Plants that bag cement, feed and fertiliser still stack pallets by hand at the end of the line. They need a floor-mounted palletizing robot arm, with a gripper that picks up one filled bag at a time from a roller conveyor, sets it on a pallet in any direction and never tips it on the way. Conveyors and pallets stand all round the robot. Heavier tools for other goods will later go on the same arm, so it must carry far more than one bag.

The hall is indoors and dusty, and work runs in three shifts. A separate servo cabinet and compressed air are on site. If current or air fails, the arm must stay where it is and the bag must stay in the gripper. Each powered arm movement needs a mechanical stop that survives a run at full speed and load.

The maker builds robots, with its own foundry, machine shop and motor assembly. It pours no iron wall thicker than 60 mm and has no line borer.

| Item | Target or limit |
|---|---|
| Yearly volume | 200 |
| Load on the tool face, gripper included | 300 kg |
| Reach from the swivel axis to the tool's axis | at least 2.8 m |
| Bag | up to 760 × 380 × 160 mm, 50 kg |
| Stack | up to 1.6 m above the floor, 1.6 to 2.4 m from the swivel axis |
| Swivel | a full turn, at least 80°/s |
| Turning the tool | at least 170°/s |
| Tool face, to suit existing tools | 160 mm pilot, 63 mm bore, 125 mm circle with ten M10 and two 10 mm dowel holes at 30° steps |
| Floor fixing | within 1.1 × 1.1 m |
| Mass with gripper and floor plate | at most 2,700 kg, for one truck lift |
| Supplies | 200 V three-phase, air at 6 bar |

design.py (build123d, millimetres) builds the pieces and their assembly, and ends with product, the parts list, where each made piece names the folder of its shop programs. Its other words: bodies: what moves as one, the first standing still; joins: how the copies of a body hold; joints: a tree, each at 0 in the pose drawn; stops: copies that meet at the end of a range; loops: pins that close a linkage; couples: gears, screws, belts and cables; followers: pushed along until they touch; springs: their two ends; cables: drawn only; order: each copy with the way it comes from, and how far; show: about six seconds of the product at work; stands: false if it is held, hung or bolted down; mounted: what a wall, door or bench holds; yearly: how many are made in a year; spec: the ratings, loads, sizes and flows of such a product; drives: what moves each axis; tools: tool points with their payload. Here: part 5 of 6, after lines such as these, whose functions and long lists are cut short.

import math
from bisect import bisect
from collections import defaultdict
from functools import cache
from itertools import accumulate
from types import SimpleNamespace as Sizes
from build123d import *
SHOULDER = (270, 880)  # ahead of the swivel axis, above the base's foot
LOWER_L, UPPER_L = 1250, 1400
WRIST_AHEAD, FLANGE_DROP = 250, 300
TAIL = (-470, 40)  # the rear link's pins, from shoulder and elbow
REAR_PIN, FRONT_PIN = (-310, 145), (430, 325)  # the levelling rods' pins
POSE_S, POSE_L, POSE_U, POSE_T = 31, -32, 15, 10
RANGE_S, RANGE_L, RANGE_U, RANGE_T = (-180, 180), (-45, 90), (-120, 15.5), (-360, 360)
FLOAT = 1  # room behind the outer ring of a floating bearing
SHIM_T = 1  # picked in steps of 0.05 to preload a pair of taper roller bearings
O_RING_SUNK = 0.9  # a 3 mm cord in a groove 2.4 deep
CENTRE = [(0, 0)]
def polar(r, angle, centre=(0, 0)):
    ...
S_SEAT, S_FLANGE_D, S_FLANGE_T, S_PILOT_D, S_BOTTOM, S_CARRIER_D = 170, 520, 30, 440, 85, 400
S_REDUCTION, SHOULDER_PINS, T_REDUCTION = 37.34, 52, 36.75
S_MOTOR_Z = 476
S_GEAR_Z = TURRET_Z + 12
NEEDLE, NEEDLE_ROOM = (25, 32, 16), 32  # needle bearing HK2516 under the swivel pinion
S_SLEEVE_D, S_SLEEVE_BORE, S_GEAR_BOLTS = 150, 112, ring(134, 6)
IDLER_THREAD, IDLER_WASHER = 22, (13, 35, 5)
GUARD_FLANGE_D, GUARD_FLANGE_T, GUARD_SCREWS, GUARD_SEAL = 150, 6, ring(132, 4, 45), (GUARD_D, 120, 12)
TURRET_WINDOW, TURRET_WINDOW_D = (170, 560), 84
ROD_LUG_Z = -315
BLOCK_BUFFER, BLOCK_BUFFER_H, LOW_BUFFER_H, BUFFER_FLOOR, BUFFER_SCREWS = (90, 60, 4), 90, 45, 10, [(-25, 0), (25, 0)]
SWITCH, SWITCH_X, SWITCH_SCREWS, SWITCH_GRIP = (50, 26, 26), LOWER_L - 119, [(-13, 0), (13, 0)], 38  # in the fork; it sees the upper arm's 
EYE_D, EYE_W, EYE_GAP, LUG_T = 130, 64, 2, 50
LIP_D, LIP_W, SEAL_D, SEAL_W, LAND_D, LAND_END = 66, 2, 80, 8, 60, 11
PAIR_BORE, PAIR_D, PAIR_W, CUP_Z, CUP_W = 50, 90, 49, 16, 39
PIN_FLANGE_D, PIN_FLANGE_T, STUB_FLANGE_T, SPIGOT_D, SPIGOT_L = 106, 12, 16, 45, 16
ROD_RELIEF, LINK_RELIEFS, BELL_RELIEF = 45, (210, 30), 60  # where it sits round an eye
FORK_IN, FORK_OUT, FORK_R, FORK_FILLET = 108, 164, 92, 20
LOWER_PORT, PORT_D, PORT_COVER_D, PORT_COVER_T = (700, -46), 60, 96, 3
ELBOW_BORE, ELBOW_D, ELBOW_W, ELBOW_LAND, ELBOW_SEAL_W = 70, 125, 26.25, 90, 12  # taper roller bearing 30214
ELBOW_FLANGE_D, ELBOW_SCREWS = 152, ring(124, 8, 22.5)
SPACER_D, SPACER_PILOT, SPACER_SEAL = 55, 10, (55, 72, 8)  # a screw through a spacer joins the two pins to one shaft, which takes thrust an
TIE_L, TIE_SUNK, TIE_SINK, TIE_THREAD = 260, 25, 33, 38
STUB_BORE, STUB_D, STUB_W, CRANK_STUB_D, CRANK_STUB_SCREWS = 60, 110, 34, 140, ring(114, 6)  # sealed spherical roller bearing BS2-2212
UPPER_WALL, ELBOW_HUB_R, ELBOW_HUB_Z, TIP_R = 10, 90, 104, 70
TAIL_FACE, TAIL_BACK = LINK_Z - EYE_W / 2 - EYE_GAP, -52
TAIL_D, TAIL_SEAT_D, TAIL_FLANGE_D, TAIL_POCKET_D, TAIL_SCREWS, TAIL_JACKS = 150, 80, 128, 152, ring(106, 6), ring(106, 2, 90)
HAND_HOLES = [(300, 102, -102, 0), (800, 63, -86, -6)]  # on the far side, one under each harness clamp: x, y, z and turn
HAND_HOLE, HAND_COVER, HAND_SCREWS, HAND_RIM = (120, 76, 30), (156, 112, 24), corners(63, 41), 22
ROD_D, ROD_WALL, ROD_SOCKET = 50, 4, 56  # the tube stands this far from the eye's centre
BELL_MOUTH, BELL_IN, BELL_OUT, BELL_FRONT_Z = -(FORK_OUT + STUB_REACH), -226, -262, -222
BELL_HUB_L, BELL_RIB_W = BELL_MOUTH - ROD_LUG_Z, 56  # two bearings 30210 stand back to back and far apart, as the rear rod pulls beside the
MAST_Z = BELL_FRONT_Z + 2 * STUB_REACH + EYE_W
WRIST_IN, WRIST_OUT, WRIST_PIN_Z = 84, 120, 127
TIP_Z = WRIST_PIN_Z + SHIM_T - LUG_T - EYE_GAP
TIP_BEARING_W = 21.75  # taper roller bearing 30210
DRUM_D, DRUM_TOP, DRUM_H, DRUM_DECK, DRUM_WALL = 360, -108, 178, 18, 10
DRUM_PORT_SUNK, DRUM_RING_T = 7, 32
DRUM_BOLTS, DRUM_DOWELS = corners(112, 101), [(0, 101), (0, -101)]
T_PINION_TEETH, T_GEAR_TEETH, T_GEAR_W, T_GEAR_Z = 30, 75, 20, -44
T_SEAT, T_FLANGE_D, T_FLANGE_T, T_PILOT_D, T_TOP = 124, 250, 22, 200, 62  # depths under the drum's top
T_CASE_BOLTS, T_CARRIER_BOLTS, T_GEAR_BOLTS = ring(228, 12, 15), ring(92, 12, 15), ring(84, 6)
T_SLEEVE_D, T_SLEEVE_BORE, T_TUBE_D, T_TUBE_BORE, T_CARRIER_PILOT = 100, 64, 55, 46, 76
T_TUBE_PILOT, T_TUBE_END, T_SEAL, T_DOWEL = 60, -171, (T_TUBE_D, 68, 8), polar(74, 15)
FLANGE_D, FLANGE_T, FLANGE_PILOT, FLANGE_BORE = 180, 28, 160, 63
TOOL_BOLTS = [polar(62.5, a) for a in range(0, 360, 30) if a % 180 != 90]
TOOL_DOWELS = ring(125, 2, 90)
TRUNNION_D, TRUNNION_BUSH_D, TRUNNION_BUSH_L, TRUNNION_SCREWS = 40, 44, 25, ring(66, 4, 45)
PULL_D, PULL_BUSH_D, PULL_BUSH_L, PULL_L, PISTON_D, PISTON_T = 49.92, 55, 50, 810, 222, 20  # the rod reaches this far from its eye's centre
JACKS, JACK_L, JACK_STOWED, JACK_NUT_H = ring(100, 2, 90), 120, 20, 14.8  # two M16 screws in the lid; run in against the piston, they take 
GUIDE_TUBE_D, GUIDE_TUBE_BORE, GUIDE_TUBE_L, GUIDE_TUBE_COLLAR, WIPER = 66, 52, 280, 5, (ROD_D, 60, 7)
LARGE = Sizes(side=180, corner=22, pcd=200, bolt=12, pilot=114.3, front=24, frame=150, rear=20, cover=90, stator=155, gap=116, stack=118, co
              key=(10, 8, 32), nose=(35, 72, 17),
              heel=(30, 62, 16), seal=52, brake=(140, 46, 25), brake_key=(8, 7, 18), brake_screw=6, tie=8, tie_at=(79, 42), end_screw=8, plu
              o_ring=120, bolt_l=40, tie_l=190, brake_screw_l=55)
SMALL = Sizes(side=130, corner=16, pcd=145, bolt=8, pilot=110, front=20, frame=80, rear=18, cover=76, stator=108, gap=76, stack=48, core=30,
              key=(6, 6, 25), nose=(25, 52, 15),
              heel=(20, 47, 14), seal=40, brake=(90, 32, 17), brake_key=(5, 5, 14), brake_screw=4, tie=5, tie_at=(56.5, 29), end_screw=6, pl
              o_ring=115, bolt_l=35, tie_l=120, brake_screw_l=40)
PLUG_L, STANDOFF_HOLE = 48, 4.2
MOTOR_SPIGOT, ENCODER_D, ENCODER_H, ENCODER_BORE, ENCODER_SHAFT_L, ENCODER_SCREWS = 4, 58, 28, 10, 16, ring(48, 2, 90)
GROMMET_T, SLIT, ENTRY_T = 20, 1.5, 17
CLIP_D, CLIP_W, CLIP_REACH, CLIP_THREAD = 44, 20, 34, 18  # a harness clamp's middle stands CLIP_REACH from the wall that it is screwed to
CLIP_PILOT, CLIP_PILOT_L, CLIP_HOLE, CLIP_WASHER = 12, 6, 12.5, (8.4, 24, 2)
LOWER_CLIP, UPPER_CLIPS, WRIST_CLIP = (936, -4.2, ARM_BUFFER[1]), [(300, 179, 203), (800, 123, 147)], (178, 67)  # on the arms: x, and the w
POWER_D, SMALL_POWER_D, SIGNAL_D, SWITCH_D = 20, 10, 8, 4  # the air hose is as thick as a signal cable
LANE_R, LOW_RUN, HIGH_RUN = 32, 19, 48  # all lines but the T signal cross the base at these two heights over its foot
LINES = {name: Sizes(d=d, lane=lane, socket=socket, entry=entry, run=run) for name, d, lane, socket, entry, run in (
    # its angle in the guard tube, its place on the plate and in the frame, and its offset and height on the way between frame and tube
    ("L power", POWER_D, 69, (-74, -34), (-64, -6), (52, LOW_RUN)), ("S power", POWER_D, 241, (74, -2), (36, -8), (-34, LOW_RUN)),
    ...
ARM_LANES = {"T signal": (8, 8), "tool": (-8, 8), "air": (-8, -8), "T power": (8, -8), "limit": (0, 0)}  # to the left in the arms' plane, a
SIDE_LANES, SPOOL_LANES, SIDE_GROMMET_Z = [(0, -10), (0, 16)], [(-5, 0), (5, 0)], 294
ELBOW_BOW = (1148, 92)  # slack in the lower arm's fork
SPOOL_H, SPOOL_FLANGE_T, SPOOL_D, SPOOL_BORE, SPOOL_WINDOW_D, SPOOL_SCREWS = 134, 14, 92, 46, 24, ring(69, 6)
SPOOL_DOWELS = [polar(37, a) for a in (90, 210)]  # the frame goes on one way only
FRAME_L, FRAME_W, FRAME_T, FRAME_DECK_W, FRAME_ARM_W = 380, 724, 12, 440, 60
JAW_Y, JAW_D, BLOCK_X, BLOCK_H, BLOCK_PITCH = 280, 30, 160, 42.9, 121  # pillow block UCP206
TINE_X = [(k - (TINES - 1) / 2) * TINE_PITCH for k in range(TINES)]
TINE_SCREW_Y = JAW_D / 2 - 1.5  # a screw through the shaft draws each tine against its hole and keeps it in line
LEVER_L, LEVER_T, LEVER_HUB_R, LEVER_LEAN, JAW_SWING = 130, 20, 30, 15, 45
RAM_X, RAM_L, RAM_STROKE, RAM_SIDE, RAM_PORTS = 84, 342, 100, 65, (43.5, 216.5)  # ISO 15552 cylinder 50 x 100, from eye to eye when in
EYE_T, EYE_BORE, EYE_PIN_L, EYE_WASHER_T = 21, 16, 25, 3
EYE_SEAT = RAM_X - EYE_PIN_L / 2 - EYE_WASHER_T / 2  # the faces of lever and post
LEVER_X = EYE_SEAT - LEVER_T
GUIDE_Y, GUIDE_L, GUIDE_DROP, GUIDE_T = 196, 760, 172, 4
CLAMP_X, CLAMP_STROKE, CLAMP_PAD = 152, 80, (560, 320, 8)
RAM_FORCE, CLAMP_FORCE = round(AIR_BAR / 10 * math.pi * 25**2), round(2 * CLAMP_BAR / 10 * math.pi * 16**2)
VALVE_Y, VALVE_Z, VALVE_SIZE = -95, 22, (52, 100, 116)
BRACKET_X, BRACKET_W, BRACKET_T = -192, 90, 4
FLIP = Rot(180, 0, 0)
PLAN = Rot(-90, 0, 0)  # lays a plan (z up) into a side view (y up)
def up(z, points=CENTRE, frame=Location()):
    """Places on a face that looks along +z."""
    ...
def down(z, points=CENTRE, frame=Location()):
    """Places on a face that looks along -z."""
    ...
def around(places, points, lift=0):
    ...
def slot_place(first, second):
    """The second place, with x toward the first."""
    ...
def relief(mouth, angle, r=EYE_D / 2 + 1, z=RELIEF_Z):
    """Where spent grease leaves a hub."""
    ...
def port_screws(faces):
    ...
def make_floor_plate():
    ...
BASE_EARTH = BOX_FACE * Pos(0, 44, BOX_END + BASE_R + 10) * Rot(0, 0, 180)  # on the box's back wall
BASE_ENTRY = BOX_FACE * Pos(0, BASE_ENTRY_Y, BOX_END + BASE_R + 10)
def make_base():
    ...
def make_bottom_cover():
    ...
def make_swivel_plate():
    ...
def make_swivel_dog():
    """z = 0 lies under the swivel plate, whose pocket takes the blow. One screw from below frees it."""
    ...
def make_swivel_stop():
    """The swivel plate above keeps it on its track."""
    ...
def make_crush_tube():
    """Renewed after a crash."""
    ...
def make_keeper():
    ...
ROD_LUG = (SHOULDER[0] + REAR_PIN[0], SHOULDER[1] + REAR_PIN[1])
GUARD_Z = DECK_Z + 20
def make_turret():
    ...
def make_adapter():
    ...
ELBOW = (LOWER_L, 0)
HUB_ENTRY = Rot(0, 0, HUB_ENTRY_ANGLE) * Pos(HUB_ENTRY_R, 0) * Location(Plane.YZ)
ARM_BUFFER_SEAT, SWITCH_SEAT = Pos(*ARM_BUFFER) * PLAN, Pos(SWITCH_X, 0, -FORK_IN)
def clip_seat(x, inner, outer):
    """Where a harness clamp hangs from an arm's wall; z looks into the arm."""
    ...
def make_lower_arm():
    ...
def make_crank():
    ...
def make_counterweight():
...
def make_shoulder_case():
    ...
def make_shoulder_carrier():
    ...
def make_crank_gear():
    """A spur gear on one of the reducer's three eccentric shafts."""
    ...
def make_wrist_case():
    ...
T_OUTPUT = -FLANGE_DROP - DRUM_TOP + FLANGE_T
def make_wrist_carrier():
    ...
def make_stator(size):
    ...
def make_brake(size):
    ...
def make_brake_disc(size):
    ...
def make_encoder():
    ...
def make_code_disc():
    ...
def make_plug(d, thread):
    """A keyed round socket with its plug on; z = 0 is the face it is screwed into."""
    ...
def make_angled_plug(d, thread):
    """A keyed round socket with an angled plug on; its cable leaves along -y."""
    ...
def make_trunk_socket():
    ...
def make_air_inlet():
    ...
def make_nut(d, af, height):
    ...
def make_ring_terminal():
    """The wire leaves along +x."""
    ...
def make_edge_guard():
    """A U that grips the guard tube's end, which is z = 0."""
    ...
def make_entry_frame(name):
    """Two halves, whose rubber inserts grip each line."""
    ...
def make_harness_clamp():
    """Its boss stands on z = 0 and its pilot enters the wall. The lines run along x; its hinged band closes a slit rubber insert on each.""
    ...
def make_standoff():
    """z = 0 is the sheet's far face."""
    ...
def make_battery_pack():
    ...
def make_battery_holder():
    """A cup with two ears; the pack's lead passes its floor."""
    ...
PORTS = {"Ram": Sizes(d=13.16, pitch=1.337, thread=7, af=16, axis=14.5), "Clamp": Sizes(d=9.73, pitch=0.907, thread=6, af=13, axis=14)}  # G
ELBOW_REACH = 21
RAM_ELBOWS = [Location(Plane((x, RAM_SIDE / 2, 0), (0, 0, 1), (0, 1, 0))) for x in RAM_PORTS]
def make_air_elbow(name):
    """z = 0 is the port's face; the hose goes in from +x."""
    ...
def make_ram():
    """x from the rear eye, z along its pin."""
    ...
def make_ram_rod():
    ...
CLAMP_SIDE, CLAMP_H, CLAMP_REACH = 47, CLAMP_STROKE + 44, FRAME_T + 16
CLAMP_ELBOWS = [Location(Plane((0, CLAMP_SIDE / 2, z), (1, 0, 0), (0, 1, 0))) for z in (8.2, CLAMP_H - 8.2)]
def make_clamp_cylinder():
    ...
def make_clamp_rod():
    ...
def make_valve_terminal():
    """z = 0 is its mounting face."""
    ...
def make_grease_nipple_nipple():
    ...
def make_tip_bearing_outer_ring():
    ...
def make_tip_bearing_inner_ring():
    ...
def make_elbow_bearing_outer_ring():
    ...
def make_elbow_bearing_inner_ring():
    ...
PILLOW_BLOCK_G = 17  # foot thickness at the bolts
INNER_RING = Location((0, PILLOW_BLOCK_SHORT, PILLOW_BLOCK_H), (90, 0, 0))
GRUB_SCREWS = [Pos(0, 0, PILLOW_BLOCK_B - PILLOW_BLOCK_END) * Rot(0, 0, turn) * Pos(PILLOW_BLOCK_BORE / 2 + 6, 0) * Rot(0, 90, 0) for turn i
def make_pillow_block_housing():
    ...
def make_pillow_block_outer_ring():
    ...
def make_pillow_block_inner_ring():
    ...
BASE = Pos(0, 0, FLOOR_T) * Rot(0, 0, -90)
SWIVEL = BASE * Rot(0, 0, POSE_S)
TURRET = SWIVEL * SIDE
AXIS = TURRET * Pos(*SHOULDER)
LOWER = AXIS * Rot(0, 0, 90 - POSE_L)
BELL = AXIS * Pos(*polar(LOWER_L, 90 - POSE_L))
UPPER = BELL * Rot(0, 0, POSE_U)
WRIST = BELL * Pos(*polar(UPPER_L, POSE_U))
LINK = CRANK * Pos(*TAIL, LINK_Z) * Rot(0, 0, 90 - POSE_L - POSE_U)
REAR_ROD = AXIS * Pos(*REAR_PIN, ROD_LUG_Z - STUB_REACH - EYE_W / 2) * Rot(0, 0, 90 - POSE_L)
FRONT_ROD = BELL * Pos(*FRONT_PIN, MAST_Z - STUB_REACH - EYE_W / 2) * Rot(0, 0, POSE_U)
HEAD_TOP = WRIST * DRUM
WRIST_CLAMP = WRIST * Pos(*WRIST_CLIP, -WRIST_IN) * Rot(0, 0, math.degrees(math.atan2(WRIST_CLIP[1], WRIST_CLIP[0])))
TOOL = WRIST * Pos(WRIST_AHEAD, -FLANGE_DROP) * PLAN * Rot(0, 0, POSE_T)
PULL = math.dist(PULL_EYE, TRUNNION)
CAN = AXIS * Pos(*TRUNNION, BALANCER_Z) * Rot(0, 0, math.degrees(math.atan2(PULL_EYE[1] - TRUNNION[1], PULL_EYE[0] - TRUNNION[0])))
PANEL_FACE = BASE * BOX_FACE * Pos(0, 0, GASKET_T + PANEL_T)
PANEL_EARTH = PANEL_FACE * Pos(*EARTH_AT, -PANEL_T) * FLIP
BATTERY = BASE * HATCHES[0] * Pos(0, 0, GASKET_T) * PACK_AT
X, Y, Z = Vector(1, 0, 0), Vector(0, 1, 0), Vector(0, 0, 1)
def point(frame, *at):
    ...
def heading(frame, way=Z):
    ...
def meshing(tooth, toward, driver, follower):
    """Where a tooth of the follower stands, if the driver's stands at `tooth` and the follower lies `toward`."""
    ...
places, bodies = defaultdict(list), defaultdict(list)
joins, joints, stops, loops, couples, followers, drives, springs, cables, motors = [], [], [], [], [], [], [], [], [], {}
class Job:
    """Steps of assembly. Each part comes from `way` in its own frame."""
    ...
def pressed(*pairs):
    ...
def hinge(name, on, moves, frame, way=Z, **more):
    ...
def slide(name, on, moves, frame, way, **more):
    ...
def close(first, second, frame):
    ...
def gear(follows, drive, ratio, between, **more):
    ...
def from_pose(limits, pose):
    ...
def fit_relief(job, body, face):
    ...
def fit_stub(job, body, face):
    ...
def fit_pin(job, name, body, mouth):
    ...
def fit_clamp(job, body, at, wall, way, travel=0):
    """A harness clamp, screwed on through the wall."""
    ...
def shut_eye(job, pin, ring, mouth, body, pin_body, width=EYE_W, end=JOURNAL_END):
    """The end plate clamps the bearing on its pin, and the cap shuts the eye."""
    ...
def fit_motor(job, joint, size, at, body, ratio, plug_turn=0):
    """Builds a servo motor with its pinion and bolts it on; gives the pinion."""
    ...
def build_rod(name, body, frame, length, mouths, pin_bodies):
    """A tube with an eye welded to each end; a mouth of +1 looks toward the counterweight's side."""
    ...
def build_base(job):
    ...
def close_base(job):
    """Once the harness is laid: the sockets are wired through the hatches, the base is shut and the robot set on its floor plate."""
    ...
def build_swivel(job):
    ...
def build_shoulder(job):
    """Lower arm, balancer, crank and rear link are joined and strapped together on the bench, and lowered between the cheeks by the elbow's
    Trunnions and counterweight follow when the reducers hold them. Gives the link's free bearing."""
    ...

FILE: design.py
def build_upper_arm(job, tail_ring):
    """Gives the elbow's far pin and the bearings at the tip."""
    arm, cones = Job("upper arm"), []
    beam = arm.put("Upper arm", "upper arm", UPPER)
    for (x, inner, outer), (_, y, z, _) in zip(UPPER_CLIPS, HAND_HOLES):
        fit_clamp(arm, "upper arm", UPPER * clip_seat(x, inner, outer), outer - inner, [(inner - y - CLIP_REACH + 8) * Z, (z - 40) * Y])
    hatches = [UPPER * face for face in HAND_FACES]
    arm.put("Hand hole cover", "upper arm", hatches)
    arm.screw("upper arm", 6, 12, around(hatches, HAND_SCREWS, PORT_COVER_T))
    for floor in up(ELBOW_FLOOR, frame=UPPER) + down(-ELBOW_FLOOR, frame=UPPER):
        arm.put("Spacer seal", "upper arm", floor * Pos(0, 0, -SPACER_SEAL[2]), travel=80, press=beam)
    for name, at, z, floor, pin_body in (("Elbow", CENTRE, ELBOW_HUB_Z, ELBOW_SHOULDER + ELBOW_W, "lower arm"),
                                         ("Wrist", [TIP], TIP_Z, LAND_END + TIP_BEARING_W, "wrist")):
        for mouth in down(z, at, UPPER) + up(-z, at, UPPER):
            cup, cone = arm.bearing(f"{name} bearing", mouth * Pos(0, 0, floor) * FLIP, "upper arm", pin_body)
            arm.put(f"{name} seal", "upper arm", mouth * Pos(0, 0, 1), -Z, press=beam)
            pressed((cup, beam))
            cones.append(cone)
    for at in HUB_NIPPLES:
        arm.put("Grease nipple", "upper arm", UPPER * at, travel=20)
    for at in HUB_RELIEFS:
        fit_relief(arm, "upper arm", UPPER * at)
    job.fit(arm, LOWER, X, 400)
    job.put("Elbow spacer", "lower arm", LOWER * Pos(*ELBOW), travel=260)
    job.put("Elbow shim", "lower arm", [LOWER * Pos(*ELBOW, FORK_OUT) * half for half in HALVES])
    for name, shim, mouth, cone in zip(("Elbow pin", "Elbow shaft"), (SHIM_T, 0), down(ELBOW_HUB_Z, [ELBOW], LOWER) + up(-ELBOW_HUB_Z, [ELBOW], LOWER), cones):
        pin = job.put(name, "lower arm", mouth, -Z, 130, press=cone)
        job.screw("lower arm", 10, 25, down(ELBOW_FACE - shim + 11, ELBOW_SCREWS, mouth), 100)
    face = up(ELBOW_HUB_Z - ELBOW_FACE + SHIM_T, [ELBOW], LOWER)
    job.screw("lower arm", 20, TIE_L, around(face, CENTRE, -TIE_SUNK))
    job.put("Elbow cover", "lower arm", face)
    job.screw("lower arm", 6, 12, port_screws(around(face, CENTRE, PORT_COVER_T)))
    mouth = UPPER * Pos(*TAIL, TAIL_FACE + EYE_GAP)
    tail = job.put("Tail pin", "upper arm", mouth, -Z, 210, press=beam), mouth
    job.screw("upper arm", 10, 35, down(TAIL_PIN_BACK - PIN_FLANGE_T, TAIL_SCREWS, mouth))
    shut_eye(job, tail, tail_ring, LINK * LINK_EYES[1], "rear link", "upper arm")
    return (pin, down(BELL_MOUTH, [ELBOW], LOWER)[0]), cones[2:]


def build_wrist(job, cones):
    """Gives the stub on the mast."""
    wrist, turn = Job("wrist"), HEAD_TOP * Rot(0, 0, POSE_T)
    centre = HEAD_TOP * Rot(0, 0, meshing(90, 180, T_PINION_TEETH, T_GEAR_TEETH))
    drum = wrist.put("Wrist drum", "wrist", HEAD_TOP)
    wrist.put("Plug M10", "wrist", up(-DRUM_PORT_SUNK, DRUM_PORTS, HEAD_TOP))
    wrist.put("Plug M10", "wrist", down(4 - T_SEAT, DRUM_PORTS, HEAD_TOP), travel=90)
    wrist.put("Wrist tube", "wrist", HEAD_TOP, travel=180, press=drum)

    reducer = Job("T reducer")
    _, carrier, sleeve = reducer.unit([("Wrist case", "wrist", HEAD_TOP), ("Wrist carrier", "tool", turn), ("Wrist input", "T input", centre)])
    reducer.put("O-ring 204", "wrist", HEAD_TOP * Pos(0, 0, -T_SEAT - O_RING_SUNK), travel=100)
    wheel = reducer.put("Wrist gear", "T input", centre * Pos(0, 0, T_GEAR_Z))
    reducer.screw("T input", 6, 25, up(T_GEAR_Z + T_GEAR_W - 7, T_GEAR_BOLTS, centre))
    wrist.fit(reducer, HEAD_TOP, -Z, DRUM_H)
    wrist.screw("wrist", 10, 40, down(-T_SEAT - T_FLANGE_T, T_CASE_BOLTS, HEAD_TOP), 100)
    wrist.put("Wrist tube seal", "tool", turn * Pos(0, 0, T_OUTPUT - 5), -Z, press=carrier)
    pinion = fit_motor(wrist, "T", "Small", HEAD_TOP * T_MOTOR, "wrist", T_REDUCTION * T_GEAR_TEETH / T_PINION_TEETH, 180)
    yoke = Job("wrist fork")
    fork = yoke.put("Wrist fork", "wrist", WRIST)
    yoke.put("Dowel 10x20", "wrist", up(-10, DRUM_DOWELS, HEAD_TOP), -Z, press=fork)
    wrist.fit(yoke, WRIST, Y, 240)
    wrist.screw("wrist", 16, 150, down(-DRUM_GRIP, DRUM_BOLTS, HEAD_TOP), 230)
    fit_clamp(wrist, "wrist", WRIST_CLAMP * HALVES[1], WRIST_OUT - WRIST_IN - 2, Z, 60)
    face = Job("tool flange")
    flange = face.put("Tool flange", "tool", TOOL)
    face.put("Diamond pin", "tool", slot_place(*up(FLANGE_T - 10, CENTRE + [T_DOWEL], TOOL)), press=flange)  # its relieved sides look at the pilot and away from it
    face.put("Dowel 10x20", "tool", up(-12, TOOL_DOWELS[:1], TOOL), -Z, press=flange)
    wrist.fit(face, TOOL, -Z, 60)
    wrist.screw("tool", 10, 35, down(11, T_CARRIER_BOLTS, TOOL))
    mast = fit_stub(wrist, "wrist", down(MAST_Z, [FRONT_PIN], WRIST)[0])

    job.fit(wrist, WRIST, X, 250)
    for mouth, cone in zip(down(TIP_Z, frame=WRIST) + up(-TIP_Z, frame=WRIST), cones):
        job.put("Wrist shim", "wrist", [mouth * Pos(0, 0, PIN_BACK) * half for half in HALVES], -Z)
        joins.append([fit_pin(job, "Wrist pin", "wrist", mouth)[0], cone, "glue"])  # anaerobic retaining compound of medium strength, once the shim is picked and before greasing
    hinge("T input", "wrist", "T input", centre)
    gear("T input", "T", T_REDUCTION, [sleeve, carrier], unit=True)
    gear("T rotor", "T input", -T_GEAR_TEETH / T_PINION_TEETH, [pinion, wheel])
    return mast


def build_levelling(job, elbow, mast):
    """Two parallelograms keep the wrist level."""
    bell, mouth, floor = Job("bell crank"), BELL * BELL_EYE, LAND_END + TIP_BEARING_W
    plate = bell.put("Bell crank", "bell crank", BELL)
    cup, ring = bell.bearing("Bell bearing", mouth * Pos(0, 0, floor) * FLIP, "bell crank", "lower arm")
    bell.put("Bell seal", "bell crank", mouth * Pos(0, 0, 1), -Z, press=plate)
    fit_relief(bell, "bell crank", relief(mouth, BELL_RELIEF))
    front, rear = (fit_stub(bell, "bell crank", face) for face in up(BELL_FRONT_Z, [FRONT_PIN], BELL) + down(ROD_LUG_Z, [REAR_PIN], BELL))
    rod, eyes, rings = build_rod("Front rod", "front rod", FRONT_ROD, UPPER_L, (-1, 1), ("bell crank", "wrist"))
    bell.fit(rod, BELL)
    shut_eye(bell, front, rings[0], eyes[0], "front rod", "bell crank")
    job.fit(bell, BELL, -Z, 200)
    job.put("Bell spacer", "lower arm", mouth, travel=BELL_HUB_L)
    outer_cup, _ = job.bearing("Bell bearing", mouth * Pos(0, 0, BELL_HUB_L - floor), "bell crank", "lower arm")
    pressed((cup, plate), (outer_cup, plate))
    shut_eye(job, elbow, ring, mouth, "bell crank", "lower arm", BELL_HUB_L, BELL_JOURNAL_END)
    shut_eye(job, mast, rings[1], eyes[1], "front rod", "wrist")

    lug = fit_stub(job, "turret", down(ROD_LUG_Z, [ROD_LUG], TURRET)[0])
    rod, eyes, rings = build_rod("Rear rod", "rear rod", REAR_ROD, LOWER_L, (1, 1), ("turret", "bell crank"))
    job.fit(rod, AXIS, -Z)
    shut_eye(job, lug, rings[0], eyes[0], "rear rod", "turret")
    shut_eye(job, rear, rings[1], eyes[1], "rear rod", "bell crank")


def build_jaw(job, side, half):
    jaw, ram, rod = (f"{side} {word}" for word in ("jaw", "ram", "ram rod"))
    fork, frame = Job(jaw), half * JAW
    fork.put("Jaw shaft", jaw, frame)
    lever_at = frame * ON_SHAFT * Pos(0, 0, LEVER_X)
    fork.put("Jaw key", jaw, lever_at * Pos(JAW_D / 2 - 0.6 * JAW_KEY[1], 0, LEVER_T / 2), X, 30)
    fork.put("Lever", jaw, lever_at, travel=360)
    fork.put("Set screw M8x16", jaw, lever_at * LEVER_SET * Pos(0, 0, 1))
    blocks = [half * Pos(side * BLOCK_X, JAW_Y, FRAME_Z) * FLIP * Rot(0, 0, -side * 90) for side in (1, -1)]
    for block in blocks:
        fork.unit([("Pillow block housing", "tool", block), ("Pillow block outer ring", "tool", block), ("Pillow block inner ring", jaw, block)], Y, 270)
        for at in GRUB_SCREWS:
            fork.put("Set screw M6x6", jaw, block * INNER_RING * at, travel=10)
    fork.put("Tine", jaw, [frame * Pos(x, 0) for x in TINE_X], -Z)
    fork.screw(jaw, 6, 20, [frame * Pos(x, TINE_SCREW_Y) * PLAN for x in TINE_X])
    job.put("Side guide", "tool", half * Pos(0, 0, FRAME_Z), -Z)
    job.screw("tool", 8, 16, down(FRAME_Z - GUIDE_T, GUIDE_SCREWS, half))
    job.fit(fork, half, -Z, 260)
    bolts = around(blocks, [(y, x) for x, y in BLOCK_SCREWS], PILLOW_BLOCK_G)
    job.put("Heavy washer", "tool", bolts)
    job.screw("tool", 12, 35, around(bolts, CENTRE, 6))

    post = half * Pos(POST_X, POST_Y, -SPOOL_H)
    eye = half * Location(Plane((RAM_X, RAM_Y, RAM_NOSE[1]), (0, 1, 0), (1, 0, 0)))
    job.put("Ram post", "tool", post)
    job.screw("tool", 10, 30, down(-FRAME_T, POST_SCREWS, post))
    seats = [(body, eye * Pos(x, 0, EYE_SEAT - RAM_X)) for body, x in (("tool", 0), (jaw, RAM_L))]
    for body, at in seats:
        job.put("Washer M16", body, at, travel=20)
    by = job.unit([("Ram", ram, eye), ("Ram rod", rod, eye)], Y, 120)
    for body, at in seats:
        job.put("Shoulder screw", body, at * Pos(0, 0, EYE_PIN_L), travel=50)
    job.put("Ram elbow", ram, [eye * at for at in RAM_ELBOWS], travel=20)
    hinge(jaw, "tool", jaw, frame, X)
    hinge(f"{ram} pivot", "tool", ram, eye)
    slide(ram, ram, rod, eye, X, range=[0, RAM_STROKE])
    close(rod, jaw, eye * Pos(RAM_L, 0))
    drives.append({"joint": ram, "by": by, "rated": RAM_FORCE, "peak": RAM_FORCE, "speed": 300})


def build_gripper(job):
    spool = job.put("Spool", "tool", TOOL, -Z)
    job.screw("tool", 10, 25, down(-SPOOL_FLANGE_T, TOOL_BOLTS, TOOL), 150)
    job.put("Dowel 8x20", "tool", up(-SPOOL_H - 10, SPOOL_DOWELS, TOOL), -Z, press=spool)

    hand, cylinders = Job("gripper"), [TOOL * half * Pos(CLAMP_X, 0, -SPOOL_H) for half in HALVES]
    hand.put("Gripper frame", "tool", TOOL * Pos(0, 0, FRAME_Z))
    for side, half in zip(("left", "right"), HALVES):
        build_jaw(hand, side, TOOL * half)
    for at in cylinders:
        cylinder = Job(f"clamp cylinder {len(places['Clamp cylinder']) + 1}")
        by = cylinder.unit([("Clamp cylinder", "tool", at), ("Clamp rod", "clamp", at)])
        cylinder.put("Clamp elbow", "tool", [at * port for port in CLAMP_ELBOWS], travel=20)
        hand.fit(cylinder, at, Z, 140)
        hand.screw("tool", 6, 25, down(-FRAME_T, CLAMP_SCREWS, at))
    valves = Job("valves")
    valves.put("Valve bracket", "tool", TOOL)
    valves.put("Valve terminal", "tool", TOOL * VALVE_FACE)
    valves.screw("tool", 5, 12, down(-BRACKET_T, VALVE_SCREWS, TOOL * VALVE_FACE))
    hand.fit(valves, TOOL, Z, 160)
    hand.screw("tool", 8, 16, up(BRACKET_T - SPOOL_H, BRACKET_SCREWS, TOOL))

    job.fit(hand, TOOL, -Z, 260)
    job.screw("tool", 10, 30, down(FRAME_Z, SPOOL_SCREWS, TOOL))
    pad = TOOL * Pos(0, 0, -SPOOL_H - CLAMP_REACH - CLAMP_PAD[2])
    job.put("Clamp pad", "clamp", pad, -Z, 300)
    job.screw("clamp", 8, 20, down(0, [(-CLAMP_X, 0), (CLAMP_X, 0)], pad))
    slide("clamp", "tool", "clamp", TOOL, -Z, range=[0, CLAMP_STROKE])
    drives.append({"joint": "clamp", "by": by, "rated": CLAMP_FORCE, "peak": CLAMP_FORCE, "speed": 300})


def fit_grommets(job):
    """They go in with the harness."""
    for side in (1, -1):
        job.put("Turret grommet", "turret", TURRET * Pos(*TURRET_WINDOW) * Rot(0, 90 - 90 * side, 0) * Pos(0, 0, SIDE_GROMMET_Z), travel=40, press="Turret-1")
    job.put("Spool grommet", "tool", TOOL * SPOOL_WINDOWS[0] * Pos(0, 0, -GROMMET_T), travel=30, press="Spool-1")


# The controller keeps the arms 20 to 170 degrees apart; half a degree beyond, the limit switch stops the drives and a buffer meets. "after" stands for that limit
hinge("S", "base", "turret", BASE, range=from_pose(RANGE_S, POSE_S))
hinge("L", "turret", "lower arm", AXIS, -Z, range=from_pose(RANGE_L, POSE_L), after={"U": -18 - POSE_U})
hinge("U", "turret", "crank", AXIS, range=from_pose(RANGE_U, POSE_U), after={"L": 56 - POSE_L})
hinge("elbow", "lower arm", "upper arm", BELL)
hinge("crank pin", "crank", "rear link", LINK)
hinge("bell crank pivot", "lower arm", "bell crank", BELL * BELL_EYE * FLIP)
hinge("rear rod pivot", "turret", "rear rod", REAR_ROD)
hinge("wrist pivot", "upper arm", "wrist", WRIST)
hinge("front rod pivot", "bell crank", "front rod", FRONT_ROD)
hinge("T", "wrist", "tool", TOOL, range=from_pose(RANGE_T, POSE_T))
hinge("trunnions", "turret", "balancer", CAN)
slide("balancer stroke", "balancer", "balancer rod", CAN, X)
close("rear link", "upper arm", LINK * Pos(LOWER_L, 0))
close("rear rod", "bell crank", REAR_ROD * Pos(LOWER_L, 0))
close("front rod", "wrist", FRONT_ROD * Pos(UPPER_L, 0))
close("balancer rod", "lower arm", CAN * Pos(PULL, 0))

robot = Job("robot")
build_base(robot)
build_swivel(robot)
elbow_shaft, tip_cones = build_upper_arm(robot, build_shoulder(robot))
build_levelling(robot, elbow_shaft, build_wrist(robot, tip_cones))
build_gripper(robot)
fit_grommets(robot)
close_base(robot)


# ---------------------------------------------------------------- harness and hoses


def on(body, frame, *points):
    return [(body, Vector(point(frame, *at))) for at in points]


def cable(d, route, finish="black rubber"):
    """Lays a cable along corners (body, point), each rounded as widely as its legs allow. It runs right through a corner in the wrist's hub."""
    legs = [b[1] - a[1] for a, b in zip(route, route[1:])]
    turns = [0, *(math.tan(math.radians(a.get_angle(b)) / 2) for a, b in zip(legs, legs[1:])), 0]
    radii = [0.98 * leg.length / max(a + b, 1e-6) for leg, a, b in zip(legs, turns, turns[1:])]
    through = [(*route[0], legs[0])]
    for k, (body, corner) in enumerate(route[1:-1]):
        reach = min(radii[k], radii[k + 1], 14 * d) * turns[k + 1]
        if (corner - WRIST.position).length < CLIP_D / 2:
            through.append((body, corner, legs[k].normalized() + legs[k + 1].normalized()))
        else:
            through += [(body, corner + leg.normalized() * way * reach, leg) for way, leg in ((-1, legs[k]), (1, legs[k + 1]))]
    through.append((*route[-1], legs[-1]))
    first, *between, last = through
    through = [first, *(now for now, after in zip(between, through[2:]) if min((other[1] - now[1]).length for other in (first, after)) > d), last]
    cables.append({"d": d, "finish": finish, "through": [[body, [round(v, 1) for v in at], [round(v, 3) for v in way.normalized()]] for body, at, way in through]})


def to_deck(name, height):
    """From the connector plate, through the entry frame, under the reducer and up the guard tube. It lies untwisted at S = 0, and twists over 0.8 m."""
    line = LINES[name]
    (x, y), (aside, low) = polar(LANE_R, line.lane), line.run
    socket_end = -16 if line.d > SIGNAL_D or name == "air" else -PLUG_THREAD
    return (on("base", PANEL_FACE, (*line.socket, socket_end), (*line.socket, -50))
            + on("base", BASE * BASE_ENTRY, *[(*line.entry, z) for z in (ENTRY_T + 34, ENTRY_T, 0, -50)])
            + on("base", BASE, (-160, aside, low), (x, y, low), (x, y, low + max(3.2 * line.d, 34)), (x, y, 130))
            + on("turret", SWIVEL, *[(x, y, z) for z in (GUARD_Z - 70, GUARD_Z - GROMMET_T, GUARD_Z + 4, height)]))


def beside(route, left, across):
    """The route."""
    normal = Vector(heading(AXIS))
    sides = [normal.cross(b[1] - a[1]).normalized() for a, b in zip(route, route[1:])]
    return [(body, at + (a + b) * (left / (1 + a.dot(b))) + normal * across) for (body, at), a, b in zip(route, sides[:1] + sides, sides + sides[-1:])]


def through_clamp(body, at, reach=50):
    return on(body, at, *[(x, 0, CLIP_REACH) for x in (-reach, -CLIP_W / 2, CLIP_W / 2, reach)])


def to_elbow(name, beyond):
    """From the deck through the lower arm, and on along the route `beyond`."""
    hub = on("lower arm", LOWER * HUB_ENTRY, *[(0, 0, z) for z in (170, ENTRY_T, 0, -90)]) + on("lower arm", LOWER, (200, -45))
    route = on("turret", TURRET, (110, 670), (190, 496)) + hub + through_clamp("lower arm", LOWER * clip_seat(*LOWER_CLIP)) + beyond
    return to_deck(name, 670) + beside(route, *ARM_LANES[name])


def to_wrist(name, beyond):
    """Clamped on each side of the elbow and of the wrist, so it only bends there. It passes the elbow's spacer on the inside of the bend, and crosses the wrist's axis."""
    elbow = on("lower arm", LOWER, ELBOW_BOW) + on("upper arm", UPPER, polar(170, 30))
    arm = [corner for clip in UPPER_CLIPS for corner in through_clamp("upper arm", UPPER * clip_seat(*clip))] + on("upper arm", UPPER, TIP)
    return to_elbow(name, elbow + arm + beyond)


def power_end(joint, *reach):
    motor = motors[joint]
    return on(motor.body, motor.at * motor.m.plug_at, *[(0, 0, PLUG_L + r) if motor.m is LARGE else (0, ANGLED_PLUG[0] - r, ANGLED_PLUG[1]) for r in (*reach, 0)])


def signal_end(joint, *reach):
    motor = motors[joint]
    return on(motor.body, motor.signal_at, *[(0, ANGLED_PLUG[0] - r, ANGLED_PLUG[1]) for r in (*reach, 0)])


def lay_harness():
    """The lines are made for robots and bear 360 degrees of twist a metre. Those that move lie in a braided sleeve"""
    cable(POWER_D, to_deck("S power", S_MOTOR_Z + LARGE.frame_end - 21) + power_end("S"))
    cable(SIGNAL_D, to_deck("S signal", 540) + on("turret", SWIVEL, (-70, -80, 540), (30, -170, 540), (26, -322, 560)) + signal_end("S", 78))
    for joint, side in (("L", -1), ("U", 1)):
        low, high = (on("turret", TURRET * Pos(*TURRET_WINDOW), *[(*lane, side * z) for z in (200, SIDE_GROMMET_Z, SIDE_GROMMET_Z + GROMMET_T, 380)])
                     for lane in SIDE_LANES)
        cable(POWER_D, to_deck(f"{joint} power", 550) + low + on("turret", TURRET, (SHOULDER[0], 600, side * 458)) + power_end(joint))
        cable(SIGNAL_D, to_deck(f"{joint} signal", 576) + on("turret", TURRET, (30, 566, side * 150)) + high + on("turret", TURRET,
                (SHOULDER[0] - 20, 700, side * 500)) + signal_end(joint, 90))
    switch = on("lower arm", LOWER * SWITCH_SEAT, *[(-SWITCH[0] / 2 - reach, 0, SWITCH[2] / 2) for reach in (50, 0)])
    cable(SWITCH_D, to_elbow("limit", on("lower arm", LOWER, (1030, LOWER_CLIP[1] - CLIP_REACH))) + switch)
    wrist = on("wrist", WRIST_CLAMP, (-110, 0, WRIST_IN)) + through_clamp("wrist", WRIST_CLAMP, 32)
    cable(SMALL_POWER_D, to_wrist("T power", wrist) + on("wrist", WRIST, (330, 130, -42)) + power_end("T", 85))
    cable(SIGNAL_D, to_wrist("T signal", wrist) + signal_end("T", 45))
    for name, (x, _) in zip(("tool", "air"), SPOOL_LANES[::-1]):  # free over 1.2 m from the upper arm's last clamp, for T's twist
        z, inlet = ARM_LANES[name][1], (BRACKET_X - 15, VALVE_Y - 1.6 * x)
        cable(SIGNAL_D, to_wrist(name, on("wrist", WRIST, (120, 50))) + on("wrist", WRIST, (WRIST_AHEAD, 50, z), (WRIST_AHEAD, DRUM_TOP - 20, z))
              + on("tool", TOOL, (x, 10, -12), (x, 10, -50), (x, -100, -50), (-5, -166 - x, -104), (inlet[0], -166 - x, -104), (*inlet, -104),
                   (*inlet, VALVE_Z - VALVE_SIZE[2] / 2)))


def lay_leads():
    for motor in motors.values():
        m, lay = motor.m, lambda *points: on(motor.body, motor.at, *points)
        inner, winding = PLUG_THREAD - m.side / 2, m.stack_z + m.stack + 4
        cable(4, lay((0, inner, winding), (0, 7 - m.stator / 2, winding)))
        cable(2, lay((0, inner, winding + 1), (0, inner + 6, m.frame_end - 7), (*m.lead_hole, m.frame_end - 7), (*m.lead_hole, m.brake_z)))
        cable(4, lay((0, 0, m.top - 7), (9, 0, m.encoder_z + ENCODER_H)))
    top = -STANDOFF_H - BOARD[2] - 7
    (x, _), (to_x, to_y) = BOARD_AT, ENCODERS_AT
    slack = on("base", PANEL_FACE, (x, 44, -130), (x, -46, -130), (x, -22, -50), (x, -22, top))  # the cover comes 200 clear with the pack still plugged in
    cable(3, on("base", BATTERY, (0, 0, PACK[2]), (0, 0, 60)) + slack)
    cable(5, on("base", PANEL_FACE, (x, 22, top), (x, 22, -60), (to_x + 14, to_y + 12, -60), (to_x + 14, to_y + 4, -PLUG_THREAD)))
    for terminal, reach, (x, y) in ((PANEL_EARTH, [(30, 0, 2.8), (40, 0, 46)], (-8, 40)), (BASE * BASE_EARTH, [(66, 0, 2.8)], (8, 44))):
        earth = on("base", PANEL_FACE * Pos(*TRUNK_AT[0]), (x, y, -50), (x, y, -20))
        cable(3.5, on("base", terminal, (15, 0, 2.8), *reach) + earth, "green rubber")


def lay_hoses():
    """From the valves' underside, two hoses to each cylinder and a lead to each ram's switch."""
    def hose(d, start, corners, end):
        cable(d, on("tool", TOOL, (*start[:2], VALVE_Z - VALVE_SIZE[2] / 2), start, *corners) + end)

    def elbow(name, k, body="tool"):
        return on(body, places[f"{name} elbow"][k], (ELBOW_REACH + 50, 0, PORTS[name].axis), (ELBOW_REACH, 0, PORTS[name].axis))

    inner, outer = BRACKET_X - 8, BRACKET_X - 22
    hose(6, (outer, -130, -114), [(outer, -185, -114), (160, -185, -114)], elbow("Ram", 0, "left ram"))
    hose(6, (outer, -62, -112), [(outer, 175, -112), (160, 175, -112)], elbow("Ram", 1, "left ram"))
    hose(6, (inner, -62, -85), [(inner, 70, -85)], elbow("Ram", 2, "right ram"))
    hose(6, (inner, -130, -85), [(inner, -200, -85), (-155, -200, -16)], elbow("Ram", 3, "right ram"))
    hose(6, (inner, -118, -124), [(inner, -200, -124), (230, -200, -124)], elbow("Clamp", 0))
    hose(6, (inner, -74, -122), [(inner, 160, -122), (165, 160, -122), (175, 160, 100), (225, 80, 100)], elbow("Clamp", 1))
    hose(6, (outer, -118, -124), [(-280, -110, -124)], elbow("Clamp", 2))
    hose(6, (outer, -74, -80), [(-290, -70, -80), (-290, -38, -18)], elbow("Clamp", 3))
    for side, half, y in zip(("left", "right"), HALVES, (195, -210)):
        switch = on(f"{side} ram", TOOL * half * Pos(RAM_X, RAM_Y + 150), (0, 0, -130), (0, 0, RAM_NOSE[1] - 29))
        hose(3, (outer - 5, VALVE_Y + math.copysign(5, y), -130), [(outer - 5, y, -130), (math.copysign(RAM_X, y), y, -130)], switch)


lay_harness()
lay_leads()
lay_hoses()

if __name__ == "__main__":
    assembly = Compound(children=[
        *[at * make_floor_plate() for at in places["Floor plate"]],  # Floor plate
        *[at * make_base() for at in places["Base"]],  # Base
        *[at * make_connector_plate() for at in places["Connector plate"]],  # Connector plate
        *[at * make_standoff() for at in places["Standoff"]],  # Standoff
        *[at * make_trunk_socket() for at in places["Trunk socket"]],  # Trunk socket
        *[at * make_plug(32, PLUG_THREAD) for at in places["Encoder socket"]],  # Encoder socket
        *[at * make_nut(32, 36, 5) for at in places["Large panel nut"]],  # Large panel nut
        *[at * make_plug(20, PLUG_THREAD) for at in places["User socket"]],  # User socket
        *[at * make_air_inlet() for at in places["Air inlet"]],  # Air inlet
        *[at * make_nut(20, 26, 4) for at in places["Panel nut"]],  # Panel nut
        *[at * make_ring_terminal() for at in places["Ring terminal"]],  # Ring terminal
        *[at * make_nut(6, 10, 5.2) for at in places["Nut M6"]],  # Nut M6

        *[at * make_battery_board() for at in places["Battery board"]],  # Battery board
        *[at * make_battery_pack() for at in places["Battery pack"]],  # Battery pack
        *[at * make_battery_holder() for at in places["Battery holder"]],  # Battery holder
        *[at * make_gasket() for at in places["Gasket"]],  # Gasket
        *[at * make_hatch_gasket() for at in places["Hatch gasket"]],  # Hatch gasket
        *[at * make_hatch_cover() for at in places["Hatch cover"]],  # Hatch cover
        *[at * make_hatch_cover(True) for at in places["Battery cover"]],  # Battery cover
        *[at * make_bottom_cover() for at in places["Bottom cover"]],  # Bottom cover
        *[at * make_entry_frame("Base") for at in places["Base entry frame"]],  # Base entry frame
        *[at * make_swivel_case() for at in places["Swivel case"]],  # Swivel case
        *[at * make_swivel_carrier() for at in places["Swivel carrier"]],  # Swivel carrier
        *[at * make_sleeve(S_SLEEVE_D, S_SLEEVE_BORE, S_SLEEVE_BORE + 8, S_BOTTOM + 21, S_GEAR_Z, S_GEAR_BOLTS, 8) for at in places["Swivel input"]],  # Swivel input
        *[at * make_seal(*GUARD_SEAL) for at in places["Guard seal"]],  # Guard seal
        *[at * make_drain_pipe() for at in places["Drain pipe"]],  # Drain pipe
        *[at * make_swivel_stop() for at in places["Swivel stop"]],  # Swivel stop
        *[at * make_crush_tube() for at in places["Crush tube"]],  # Crush tube
        *[at * make_keeper() for at in places["Keeper"]],  # Keeper
        *[at * make_swivel_plate() for at in places["Swivel plate"]],  # Swivel plate
        *[at * make_swivel_dog() for at in places["Swivel dog"]],  # Swivel dog
        *[at * make_ring(NEEDLE[0] + 0.04, *NEEDLE[1:]) for at in places["Needle bearing"]],  # Needle bearing
        *[at * make_centre_gear() for at in places["Centre gear"]],  # Centre gear
        *[at * make_idler_pin() for at in places["Idler pin"]],  # Idler pin
        *[at * make_idler() for at in places["Idler"]],  # Idler
        *[at * make_ball_ring(*IDLER_BEARING, True) for at in places["Idler bearing outer ring"]],  # Idler bearing outer ring
        *[at * make_ball_ring(*IDLER_BEARING, False) for at in places["Idler bearing inner ring"]],  # Idler bearing inner ring
        *[at * make_ring(*IDLER_WASHER) for at in places["Idler washer"]],  # Idler washer
        *[at * make_turret() for at in places["Turret"]],  # Turret
        *[at * make_guard_tube() for at in places["Guard tube"]],  # Guard tube
        *[at * make_guard_flange() for at in places["Guard flange"]],  # Guard flange
        *[at * make_edge_guard() for at in places["Edge guard"]],  # Edge guard
        *[at * make_front_shield("Large") for at in places["Large front shield"]],  # Large front shield
        *[at * make_seal(LARGE.nose[0], LARGE.seal, 7) for at in places["Large shaft seal"]],  # Large shaft seal
        *[at * make_motor_shaft("Large") for at in places["Large motor shaft"]],  # Large motor shaft
        *[at * make_ring(LARGE.core, LARGE.gap - 1.5, LARGE.stack) for at in places["Large rotor"]],  # Large rotor
        *[at * make_ball_ring(*LARGE.nose, True) for at in places["Large nose bearing outer ring"]],  # Large nose bearing outer ring
        *[at * make_ball_ring(*LARGE.nose, False) for at in places["Large nose bearing inner ring"]],  # Large nose bearing inner ring
        *[at * make_ball_ring(*LARGE.heel, True) for at in places["Large heel bearing outer ring"]],  # Large heel bearing outer ring
        *[at * make_ball_ring(*LARGE.heel, False) for at in places["Large heel bearing inner ring"]],  # Large heel bearing inner ring
        *[at * make_motor_frame("Large") for at in places["Large motor frame"]],  # Large motor frame
        *[at * make_stator("Large") for at in places["Large stator"]],  # Large stator
        *[at * make_plug(LARGE.plug, PLUG_THREAD) for at in places["Large power plug"]],  # Large power plug
        *[at * make_ring(LARGE.heel[1] - 9, LARGE.heel[1] - 0.5, FLOAT) for at in places["Large wave spring"]],  # Large wave spring
        *[at * make_rear_shield("Large") for at in places["Large rear shield"]],  # Large rear shield
        *[at * make_key(LARGE.key) for at in places["Large key"]],  # Large key
        *[at * make_key(LARGE.brake_key) for at in places["Large brake key"]],  # Large brake key
        *[at * make_brake("Large") for at in places["Large brake"]],  # Large brake
        *[at * make_brake_disc("Large") for at in places["Large brake disc"]],  # Large brake disc
        *[at * make_encoder() for at in places["Encoder"]],  # Encoder
        *[at * make_code_disc() for at in places["Code disc"]],  # Code disc
        *[at * make_motor_cover("Large") for at in places["Large motor cover"]],  # Large motor cover
        *[at * make_angled_plug(SIGNAL_PLUG, 7) for at in places["Signal plug"]],  # Signal plug
        *[at * make_pinion() for at in places["Pinion"]],  # Pinion
        *[at * make_swivel_pinion() for at in places["Swivel pinion"]],  # Swivel pinion
        *[at * make_ring(8.4, 21, 4) for at in places["Pinion washer"]],  # Pinion washer
        *[at * make_buffer() for at in places["Buffer"]],  # Buffer
        *[at * make_block_buffer(BLOCK_BUFFER_H) for at in places["Block buffer"]],  # Block buffer
        *[at * make_block_buffer(LOW_BUFFER_H) for at in places["Low block buffer"]],  # Low block buffer
        *[at * make_limit_switch() for at in places["Limit switch"]],  # Limit switch
        *[at * make_cradle() for at in places["Cradle"]],  # Cradle
        *[at * make_lower_arm() for at in places["Lower arm"]],  # Lower arm
        *[at * make_entry_frame("Hub") for at in places["Hub entry frame"]],  # Hub entry frame
        *[at * make_harness_clamp() for at in places["Harness clamp"]],  # Harness clamp
        *[at * make_ring(*CLIP_WASHER) for at in places["Clamp washer"]],  # Clamp washer
        *[at * make_port_cover() for at in places["Lower port cover"]],  # Lower port cover
        *[at * make_crank_stub() for at in places["Crank stub"]],  # Crank stub
        *[at * make_ball_ring(STUB_BORE, STUB_D, STUB_W, True) for at in places["Crank bearing outer ring"]],  # Crank bearing outer ring
        *[at * make_ball_ring(STUB_BORE, STUB_D, STUB_W, False) for at in places["Crank bearing inner ring"]],  # Crank bearing inner ring
        *[at * make_pivot_pin() for at in places["Pivot pin"]],  # Pivot pin
        *[at * make_tail_pin() for at in places["Tail pin"]],  # Tail pin
        *[at * make_crank_pin() for at in places["Crank pin"]],  # Crank pin
        *[at * make_wrist_pin() for at in places["Wrist pin"]],  # Wrist pin
        *[at * make_balancer_can() for at in places["Balancer can"]],  # Balancer can
        *[at * make_rod_guide() for at in places["Rod guide"]],  # Rod guide
        *[at * make_seal(*WIPER) for at in places["Rod wiper"]],  # Rod wiper
        *[at * make_ring(ROD_D, PULL_BUSH_D, PULL_BUSH_L) for at in places["Rod bush"]],  # Rod bush
        *[at * make_ring(TRUNNION_D + 0.02, TRUNNION_BUSH_D, TRUNNION_BUSH_L) for at in places["Trunnion bush"]],  # Trunnion bush
        *[at * make_balancer_rod() for at in places["Balancer rod"]],  # Balancer rod
        *[at * make_rod_eye() for at in places["Rod eye"]],  # Rod eye
        *[at * make_seal(LAND_D, SEAL_D, SEAL_W) for at in places["Pivot seal"]],  # Pivot seal
        *[at * make_pair_ring(True) for at in places["Pivot bearing outer ring"]],  # Pivot bearing outer ring
        *[at * make_pair_ring(False) for at in places["Pivot bearing inner ring"]],  # Pivot bearing inner ring
        *[at * make_spring(0) for at in places["Outer spring"]],  # Outer spring
        *[at * make_spring(1) for at in places["Inner spring"]],  # Inner spring
        *[at * make_piston() for at in places["Piston"]],  # Piston
        *[at * make_balancer_lid() for at in places["Balancer lid"]],  # Balancer lid
        *[at * make_jack_screw() for at in places["Jack screw"]],  # Jack screw
        *[at * make_nut(16, 24, JACK_NUT_H) for at in places["Nut M16"]],  # Nut M16
        *[at * make_end_plate() for at in places["End plate"]],  # End plate
        *[at * make_pivot_cap() for at in places["Pivot cap"]],  # Pivot cap
        *[at * make_grease_nipple_nipple() for at in places["Grease nipple"]],  # Grease nipple
        *[at * make_relief_valve() for at in places["Relief valve"]],  # Relief valve
        *[at * make_crank() for at in places["Crank"]],  # Crank
        *[at * make_counterweight() for at in places["Counterweight"]],  # Counterweight
        *[at * make_pivot_stub() for at in places["Pivot stub"]],  # Pivot stub
        *[at * make_rear_link() for at in places["Rear link"]],  # Rear link
        *[at * make_trunnion() for at in places["Trunnion"]],  # Trunnion
        *[at * make_shoulder_case() for at in places["Shoulder case"]],  # Shoulder case
        *[at * make_shoulder_carrier() for at in places["Shoulder carrier"]],  # Shoulder carrier
        *[at * make_crank_gear() for at in places["Shoulder spur gear"]],  # Shoulder spur gear
        *[at * make_adapter() for at in places["Adapter"]],  # Adapter
        *[at * make_stop_block() for at in places["Stop block"]],  # Stop block
        *[at * make_upper_arm() for at in places["Upper arm"]],  # Upper arm
        *[at * make_hand_cover() for at in places["Hand hole cover"]],  # Hand hole cover
        *[at * make_seal(*SPACER_SEAL) for at in places["Spacer seal"]],  # Spacer seal
        *[at * make_elbow_bearing_outer_ring() for at in places["Elbow bearing outer ring"]],  # Elbow bearing outer ring
        *[at * make_elbow_bearing_inner_ring() for at in places["Elbow bearing inner ring"]],  # Elbow bearing inner ring
        *[at * make_seal(ELBOW_LAND, ELBOW_D, ELBOW_SEAL_W) for at in places["Elbow seal"]],  # Elbow seal
        *[at * make_tip_bearing_outer_ring() for at in places["Wrist bearing outer ring"]],  # Wrist bearing outer ring
        *[at * make_tip_bearing_inner_ring() for at in places["Wrist bearing inner ring"]],  # Wrist bearing inner ring
        *[at * make_seal(LAND_D, PAIR_D, SEAL_W) for at in places["Wrist seal"]],  # Wrist seal
        *[at * make_shim("Elbow") for at in places["Elbow shim"]],  # Elbow shim
        *[at * make_elbow_pin() for at in places["Elbow pin"]],  # Elbow pin
        *[at * make_elbow_shaft() for at in places["Elbow shaft"]],  # Elbow shaft
        *[at * make_elbow_spacer() for at in places["Elbow spacer"]],  # Elbow spacer
        *[at * make_port_cover() for at in places["Elbow cover"]],  # Elbow cover
        *[at * make_wrist_drum() for at in places["Wrist drum"]],  # Wrist drum
        *[at * make_wrist_tube() for at in places["Wrist tube"]],  # Wrist tube
        *[at * make_seal(*T_SEAL) for at in places["Wrist tube seal"]],  # Wrist tube seal
        *[at * make_wrist_case() for at in places["Wrist case"]],  # Wrist case
        *[at * make_wrist_carrier() for at in places["Wrist carrier"]],  # Wrist carrier
        *[at * make_sleeve(T_SLEEVE_D, T_SLEEVE_BORE, T_SLEEVE_BORE + 4, -T_SEAT - 9, T_GEAR_Z, T_GEAR_BOLTS, 6) for at in places["Wrist input"]],  # Wrist input
        *[at * make_wrist_gear() for at in places["Wrist gear"]],  # Wrist gear
        *[at * make_front_shield("Small") for at in places["Small front shield"]],  # Small front shield
        *[at * make_seal(SMALL.nose[0], SMALL.seal, 7) for at in places["Small shaft seal"]],  # Small shaft seal
        *[at * make_motor_shaft("Small") for at in places["Small motor shaft"]],  # Small motor shaft
        *[at * make_ring(SMALL.core, SMALL.gap - 1.5, SMALL.stack) for at in places["Small rotor"]],  # Small rotor
        *[at * make_ball_ring(*SMALL.nose, True) for at in places["Small nose bearing outer ring"]],  # Small nose bearing outer ring
        *[at * make_ball_ring(*SMALL.nose, False) for at in places["Small nose bearing inner ring"]],  # Small nose bearing inner ring
        *[at * make_ball_ring(*SMALL.heel, True) for at in places["Small heel bearing outer ring"]],  # Small heel bearing outer ring
        *[at * make_ball_ring(*SMALL.heel, False) for at in places["Small heel bearing inner ring"]],  # Small heel bearing inner ring
        *[at * make_motor_frame("Small") for at in places["Small motor frame"]],  # Small motor frame
        *[at * make_stator("Small") for at in places["Small stator"]],  # Small stator
        *[at * make_angled_plug(SMALL.plug, PLUG_THREAD) for at in places["Small power plug"]],  # Small power plug
        *[at * make_ring(SMALL.heel[1] - 7, SMALL.heel[1] - 0.5, FLOAT) for at in places["Small wave spring"]],  # Small wave spring
        *[at * make_rear_shield("Small") for at in places["Small rear shield"]],  # Small rear shield
        *[at * make_key(SMALL.key) for at in places["Small key"]],  # Small key
        *[at * make_key(SMALL.brake_key) for at in places["Small brake key"]],  # Small brake key
        *[at * make_brake("Small") for at in places["Small brake"]],  # Small brake
        *[at * make_brake_disc("Small") for at in places["Small brake disc"]],  # Small brake disc
        *[at * make_motor_cover("Small") for at in places["Small motor cover"]],  # Small motor cover
        *[at * make_wrist_pinion() for at in places["Wrist pinion"]],  # Wrist pinion
        *[at * make_wrist_fork() for at in places["Wrist fork"]],  # Wrist fork
        *[at * make_tool_flange() for at in places["Tool flange"]],  # Tool flange
        *[at * make_shim("Wrist") for at in places["Wrist shim"]],  # Wrist shim
        *[at * make_bell_crank() for at in places["Bell crank"]],  # Bell crank
        *[at * make_tip_bearing_outer_ring() for at in places["Bell bearing outer ring"]],  # Bell bearing outer ring
        *[at * make_tip_bearing_inner_ring() for at in places["Bell bearing inner ring"]],  # Bell bearing inner ring
        *[at * make_seal(LAND_D, PAIR_D, SEAL_W) for at in places["Bell seal"]],  # Bell seal
        *[at * make_bell_spacer() for at in places["Bell spacer"]],  # Bell spacer
        *[at * make_rod_tube(UPPER_L) for at in places["Front rod tube"]],  # Front rod tube
        *[at * make_rod_tube(LOWER_L) for at in places["Rear rod tube"]],  # Rear rod tube
        *[at * make_spool() for at in places["Spool"]],  # Spool
        *[at * make_gripper_frame() for at in places["Gripper frame"]],  # Gripper frame
        *[at * make_jaw_shaft() for at in places["Jaw shaft"]],  # Jaw shaft
        *[at * make_key(JAW_KEY) for at in places["Jaw key"]],  # Jaw key
        *[at * make_lever() for at in places["Lever"]],  # Lever
        *[at * make_pillow_block_housing() for at in places["Pillow block housing"]],  # Pillow block housing
        *[at * make_pillow_block_outer_ring() for at in places["Pillow block outer ring"]],  # Pillow block outer ring
        *[at * make_pillow_block_inner_ring() for at in places["Pillow block inner ring"]],  # Pillow block inner ring
        *[at * make_tine() for at in places["Tine"]],  # Tine
        *[at * make_side_guide() for at in places["Side guide"]],  # Side guide
        *[at * make_ring(13, 30, 6) for at in places["Heavy washer"]],  # Heavy washer
        *[at * make_ram_post() for at in places["Ram post"]],  # Ram post
        *[at * make_ring(17, 30, EYE_WASHER_T) for at in places["Washer M16"]],  # Washer M16
        *[at * make_ram() for at in places["Ram"]],  # Ram
        *[at * make_ram_rod() for at in places["Ram rod"]],  # Ram rod
        *[at * make_shoulder_screw() for at in places["Shoulder screw"]],  # Shoulder screw
        *[at * make_air_elbow("Ram") for at in places["Ram elbow"]],  # Ram elbow
        *[at * make_clamp_cylinder() for at in places["Clamp cylinder"]],  # Clamp cylinder
        *[at * make_clamp_rod() for at in places["Clamp rod"]],  # Clamp rod
        *[at * make_air_elbow("Clamp") for at in places["Clamp elbow"]],  # Clamp elbow
        *[at * make_valve_bracket() for at in places["Valve bracket"]],  # Valve bracket
        *[at * make_valve_terminal() for at in places["Valve terminal"]],  # Valve terminal
        *[at * make_clamp_pad() for at in places["Clamp pad"]],  # Clamp pad
        *[at * make_grommet("Swivel") for at in places["Swivel grommet"]],  # Swivel grommet
        *[at * make_grommet("Turret") for at in places["Turret grommet"]],  # Turret grommet
        *[at * make_grommet("Spool") for at in places["Spool grommet"]],  # Spool grommet
        *[at * make_dowel(8, 20) for at in places["Dowel 8x20"]],  # Dowel 8x20
        *[at * make_dowel(10, 20) for at in places["Dowel 10x20"]],  # Dowel 10x20
        *[at * make_diamond_pin(10, 10, 9) for at in places["Diamond pin"]],  # Diamond pin
        *[at * make_dowel(12, 30) for at in places["Dowel 12x30"]],  # Dowel 12x30
        *[at * make_dowel(12, 50) for at in places["Dowel 12x50"]],  # Dowel 12x50
        *[at * make_o_ring(115) for at in places["O-ring 115"]],  # O-ring 115
        *[at * make_o_ring(120) for at in places["O-ring 120"]],  # O-ring 120
        *[at * make_o_ring(204) for at in places["O-ring 204"]],  # O-ring 204
        *[at * make_o_ring(220) for at in places["O-ring 220"]],  # O-ring 220
        *[at * make_o_ring(370) for at in places["O-ring 370"]],  # O-ring 370
        *[at * make_o_ring(345) for at in places["O-ring 345"]],  # O-ring 345
        *[at * make_set_screw(10, 10) for at in places["Plug M10"]],  # Plug M10
        *[at * make_screw(3, 6) for at in places["Screw M3x6"]],  # Screw M3x6
        *[at * make_screw(3, 35) for at in places["Screw M3x35"]],  # Screw M3x35
        *[at * make_screw(4, 8) for at in places["Screw M4x8"]],  # Screw M4x8
        *[at * make_screw(4, 10) for at in places["Screw M4x10"]],  # Screw M4x10
        *[at * make_screw(4, 40) for at in places["Screw M4x40"]],  # Screw M4x40
        *[at * make_screw(5, 12) for at in places["Screw M5x12"]],  # Screw M5x12
        *[at * make_screw(5, 16) for at in places["Screw M5x16"]],  # Screw M5x16
        *[at * make_screw(5, 25) for at in places["Screw M5x25"]],  # Screw M5x25
        *[at * make_screw(5, 120) for at in places["Screw M5x120"]],  # Screw M5x120
        *[at * make_screw(6, 12) for at in places["Screw M6x12"]],  # Screw M6x12
        *[at * make_screw(6, 16) for at in places["Screw M6x16"]],  # Screw M6x16
        *[at * make_screw(6, 20) for at in places["Screw M6x20"]],  # Screw M6x20
        *[at * make_screw(6, 25) for at in places["Screw M6x25"]],  # Screw M6x25
        *[at * make_screw(6, 50) for at in places["Screw M6x50"]],  # Screw M6x50
        *[at * make_screw(6, 55) for at in places["Screw M6x55"]],  # Screw M6x55
        *[at * make_screw(8, 16) for at in places["Screw M8x16"]],  # Screw M8x16
        *[at * make_screw(8, 20) for at in places["Screw M8x20"]],  # Screw M8x20
        *[at * make_screw(8, 30) for at in places["Screw M8x30"]],  # Screw M8x30
        *[at * make_screw(8, 35) for at in places["Screw M8x35"]],  # Screw M8x35
        *[at * make_screw(8, 40) for at in places["Screw M8x40"]],  # Screw M8x40
        *[at * make_screw(8, 50) for at in places["Screw M8x50"]],  # Screw M8x50
        *[at * make_screw(8, 100) for at in places["Screw M8x100"]],  # Screw M8x100
        *[at * make_screw(8, 160) for at in places["Screw M8x160"]],  # Screw M8x160
        *[at * make_screw(8, 190) for at in places["Screw M8x190"]],  # Screw M8x190
        *[at * make_screw(10, 25) for at in places["Screw M10x25"]],  # Screw M10x25
        *[at * make_screw(10, 30) for at in places["Screw M10x30"]],  # Screw M10x30
        *[at * make_screw(10, 35) for at in places["Screw M10x35"]],  # Screw M10x35
        *[at * make_screw(10, 40) for at in places["Screw M10x40"]],  # Screw M10x40
        *[at * make_screw(12, 25) for at in places["Screw M12x25"]],  # Screw M12x25
        *[at * make_screw(12, 35) for at in places["Screw M12x35"]],  # Screw M12x35
        *[at * make_screw(12, 40) for at in places["Screw M12x40"]],  # Screw M12x40
        *[at * make_screw(12, 50) for at in places["Screw M12x50"]],  # Screw M12x50
        *[at * make_screw(12, 55) for at in places["Screw M12x55"]],  # Screw M12x55
        *[at * make_screw(16, 35) for at in places["Screw M16x35"]],  # Screw M16x35
        *[at * make_screw(16, 40) for at in places["Screw M16x40"]],  # Screw M16x40
        *[at * make_screw(16, 50) for at in places["Screw M16x50"]],  # Screw M16x50
        *[at * make_screw(16, 55) for at in places["Screw M16x55"]],  # Screw M16x55
        *[at * make_screw(16, 60) for at in places["Screw M16x60"]],  # Screw M16x60
        *[at * make_screw(16, 150) for at in places["Screw M16x150"]],  # Screw M16x150
        *[at * make_screw(16, 180) for at in places["Screw M16x180"]],  # Screw M16x180
        *[at * make_screw(20, 50) for at in places["Screw M20x50"]],  # Screw M20x50
        *[at * make_screw(20, 80) for at in places["Screw M20x80"]],  # Screw M20x80
        *[at * make_screw(20, 260) for at in places["Screw M20x260"]],  # Screw M20x260
        *[at * make_set_screw(6, 6) for at in places["Set screw M6x6"]],  # Set screw M6x6
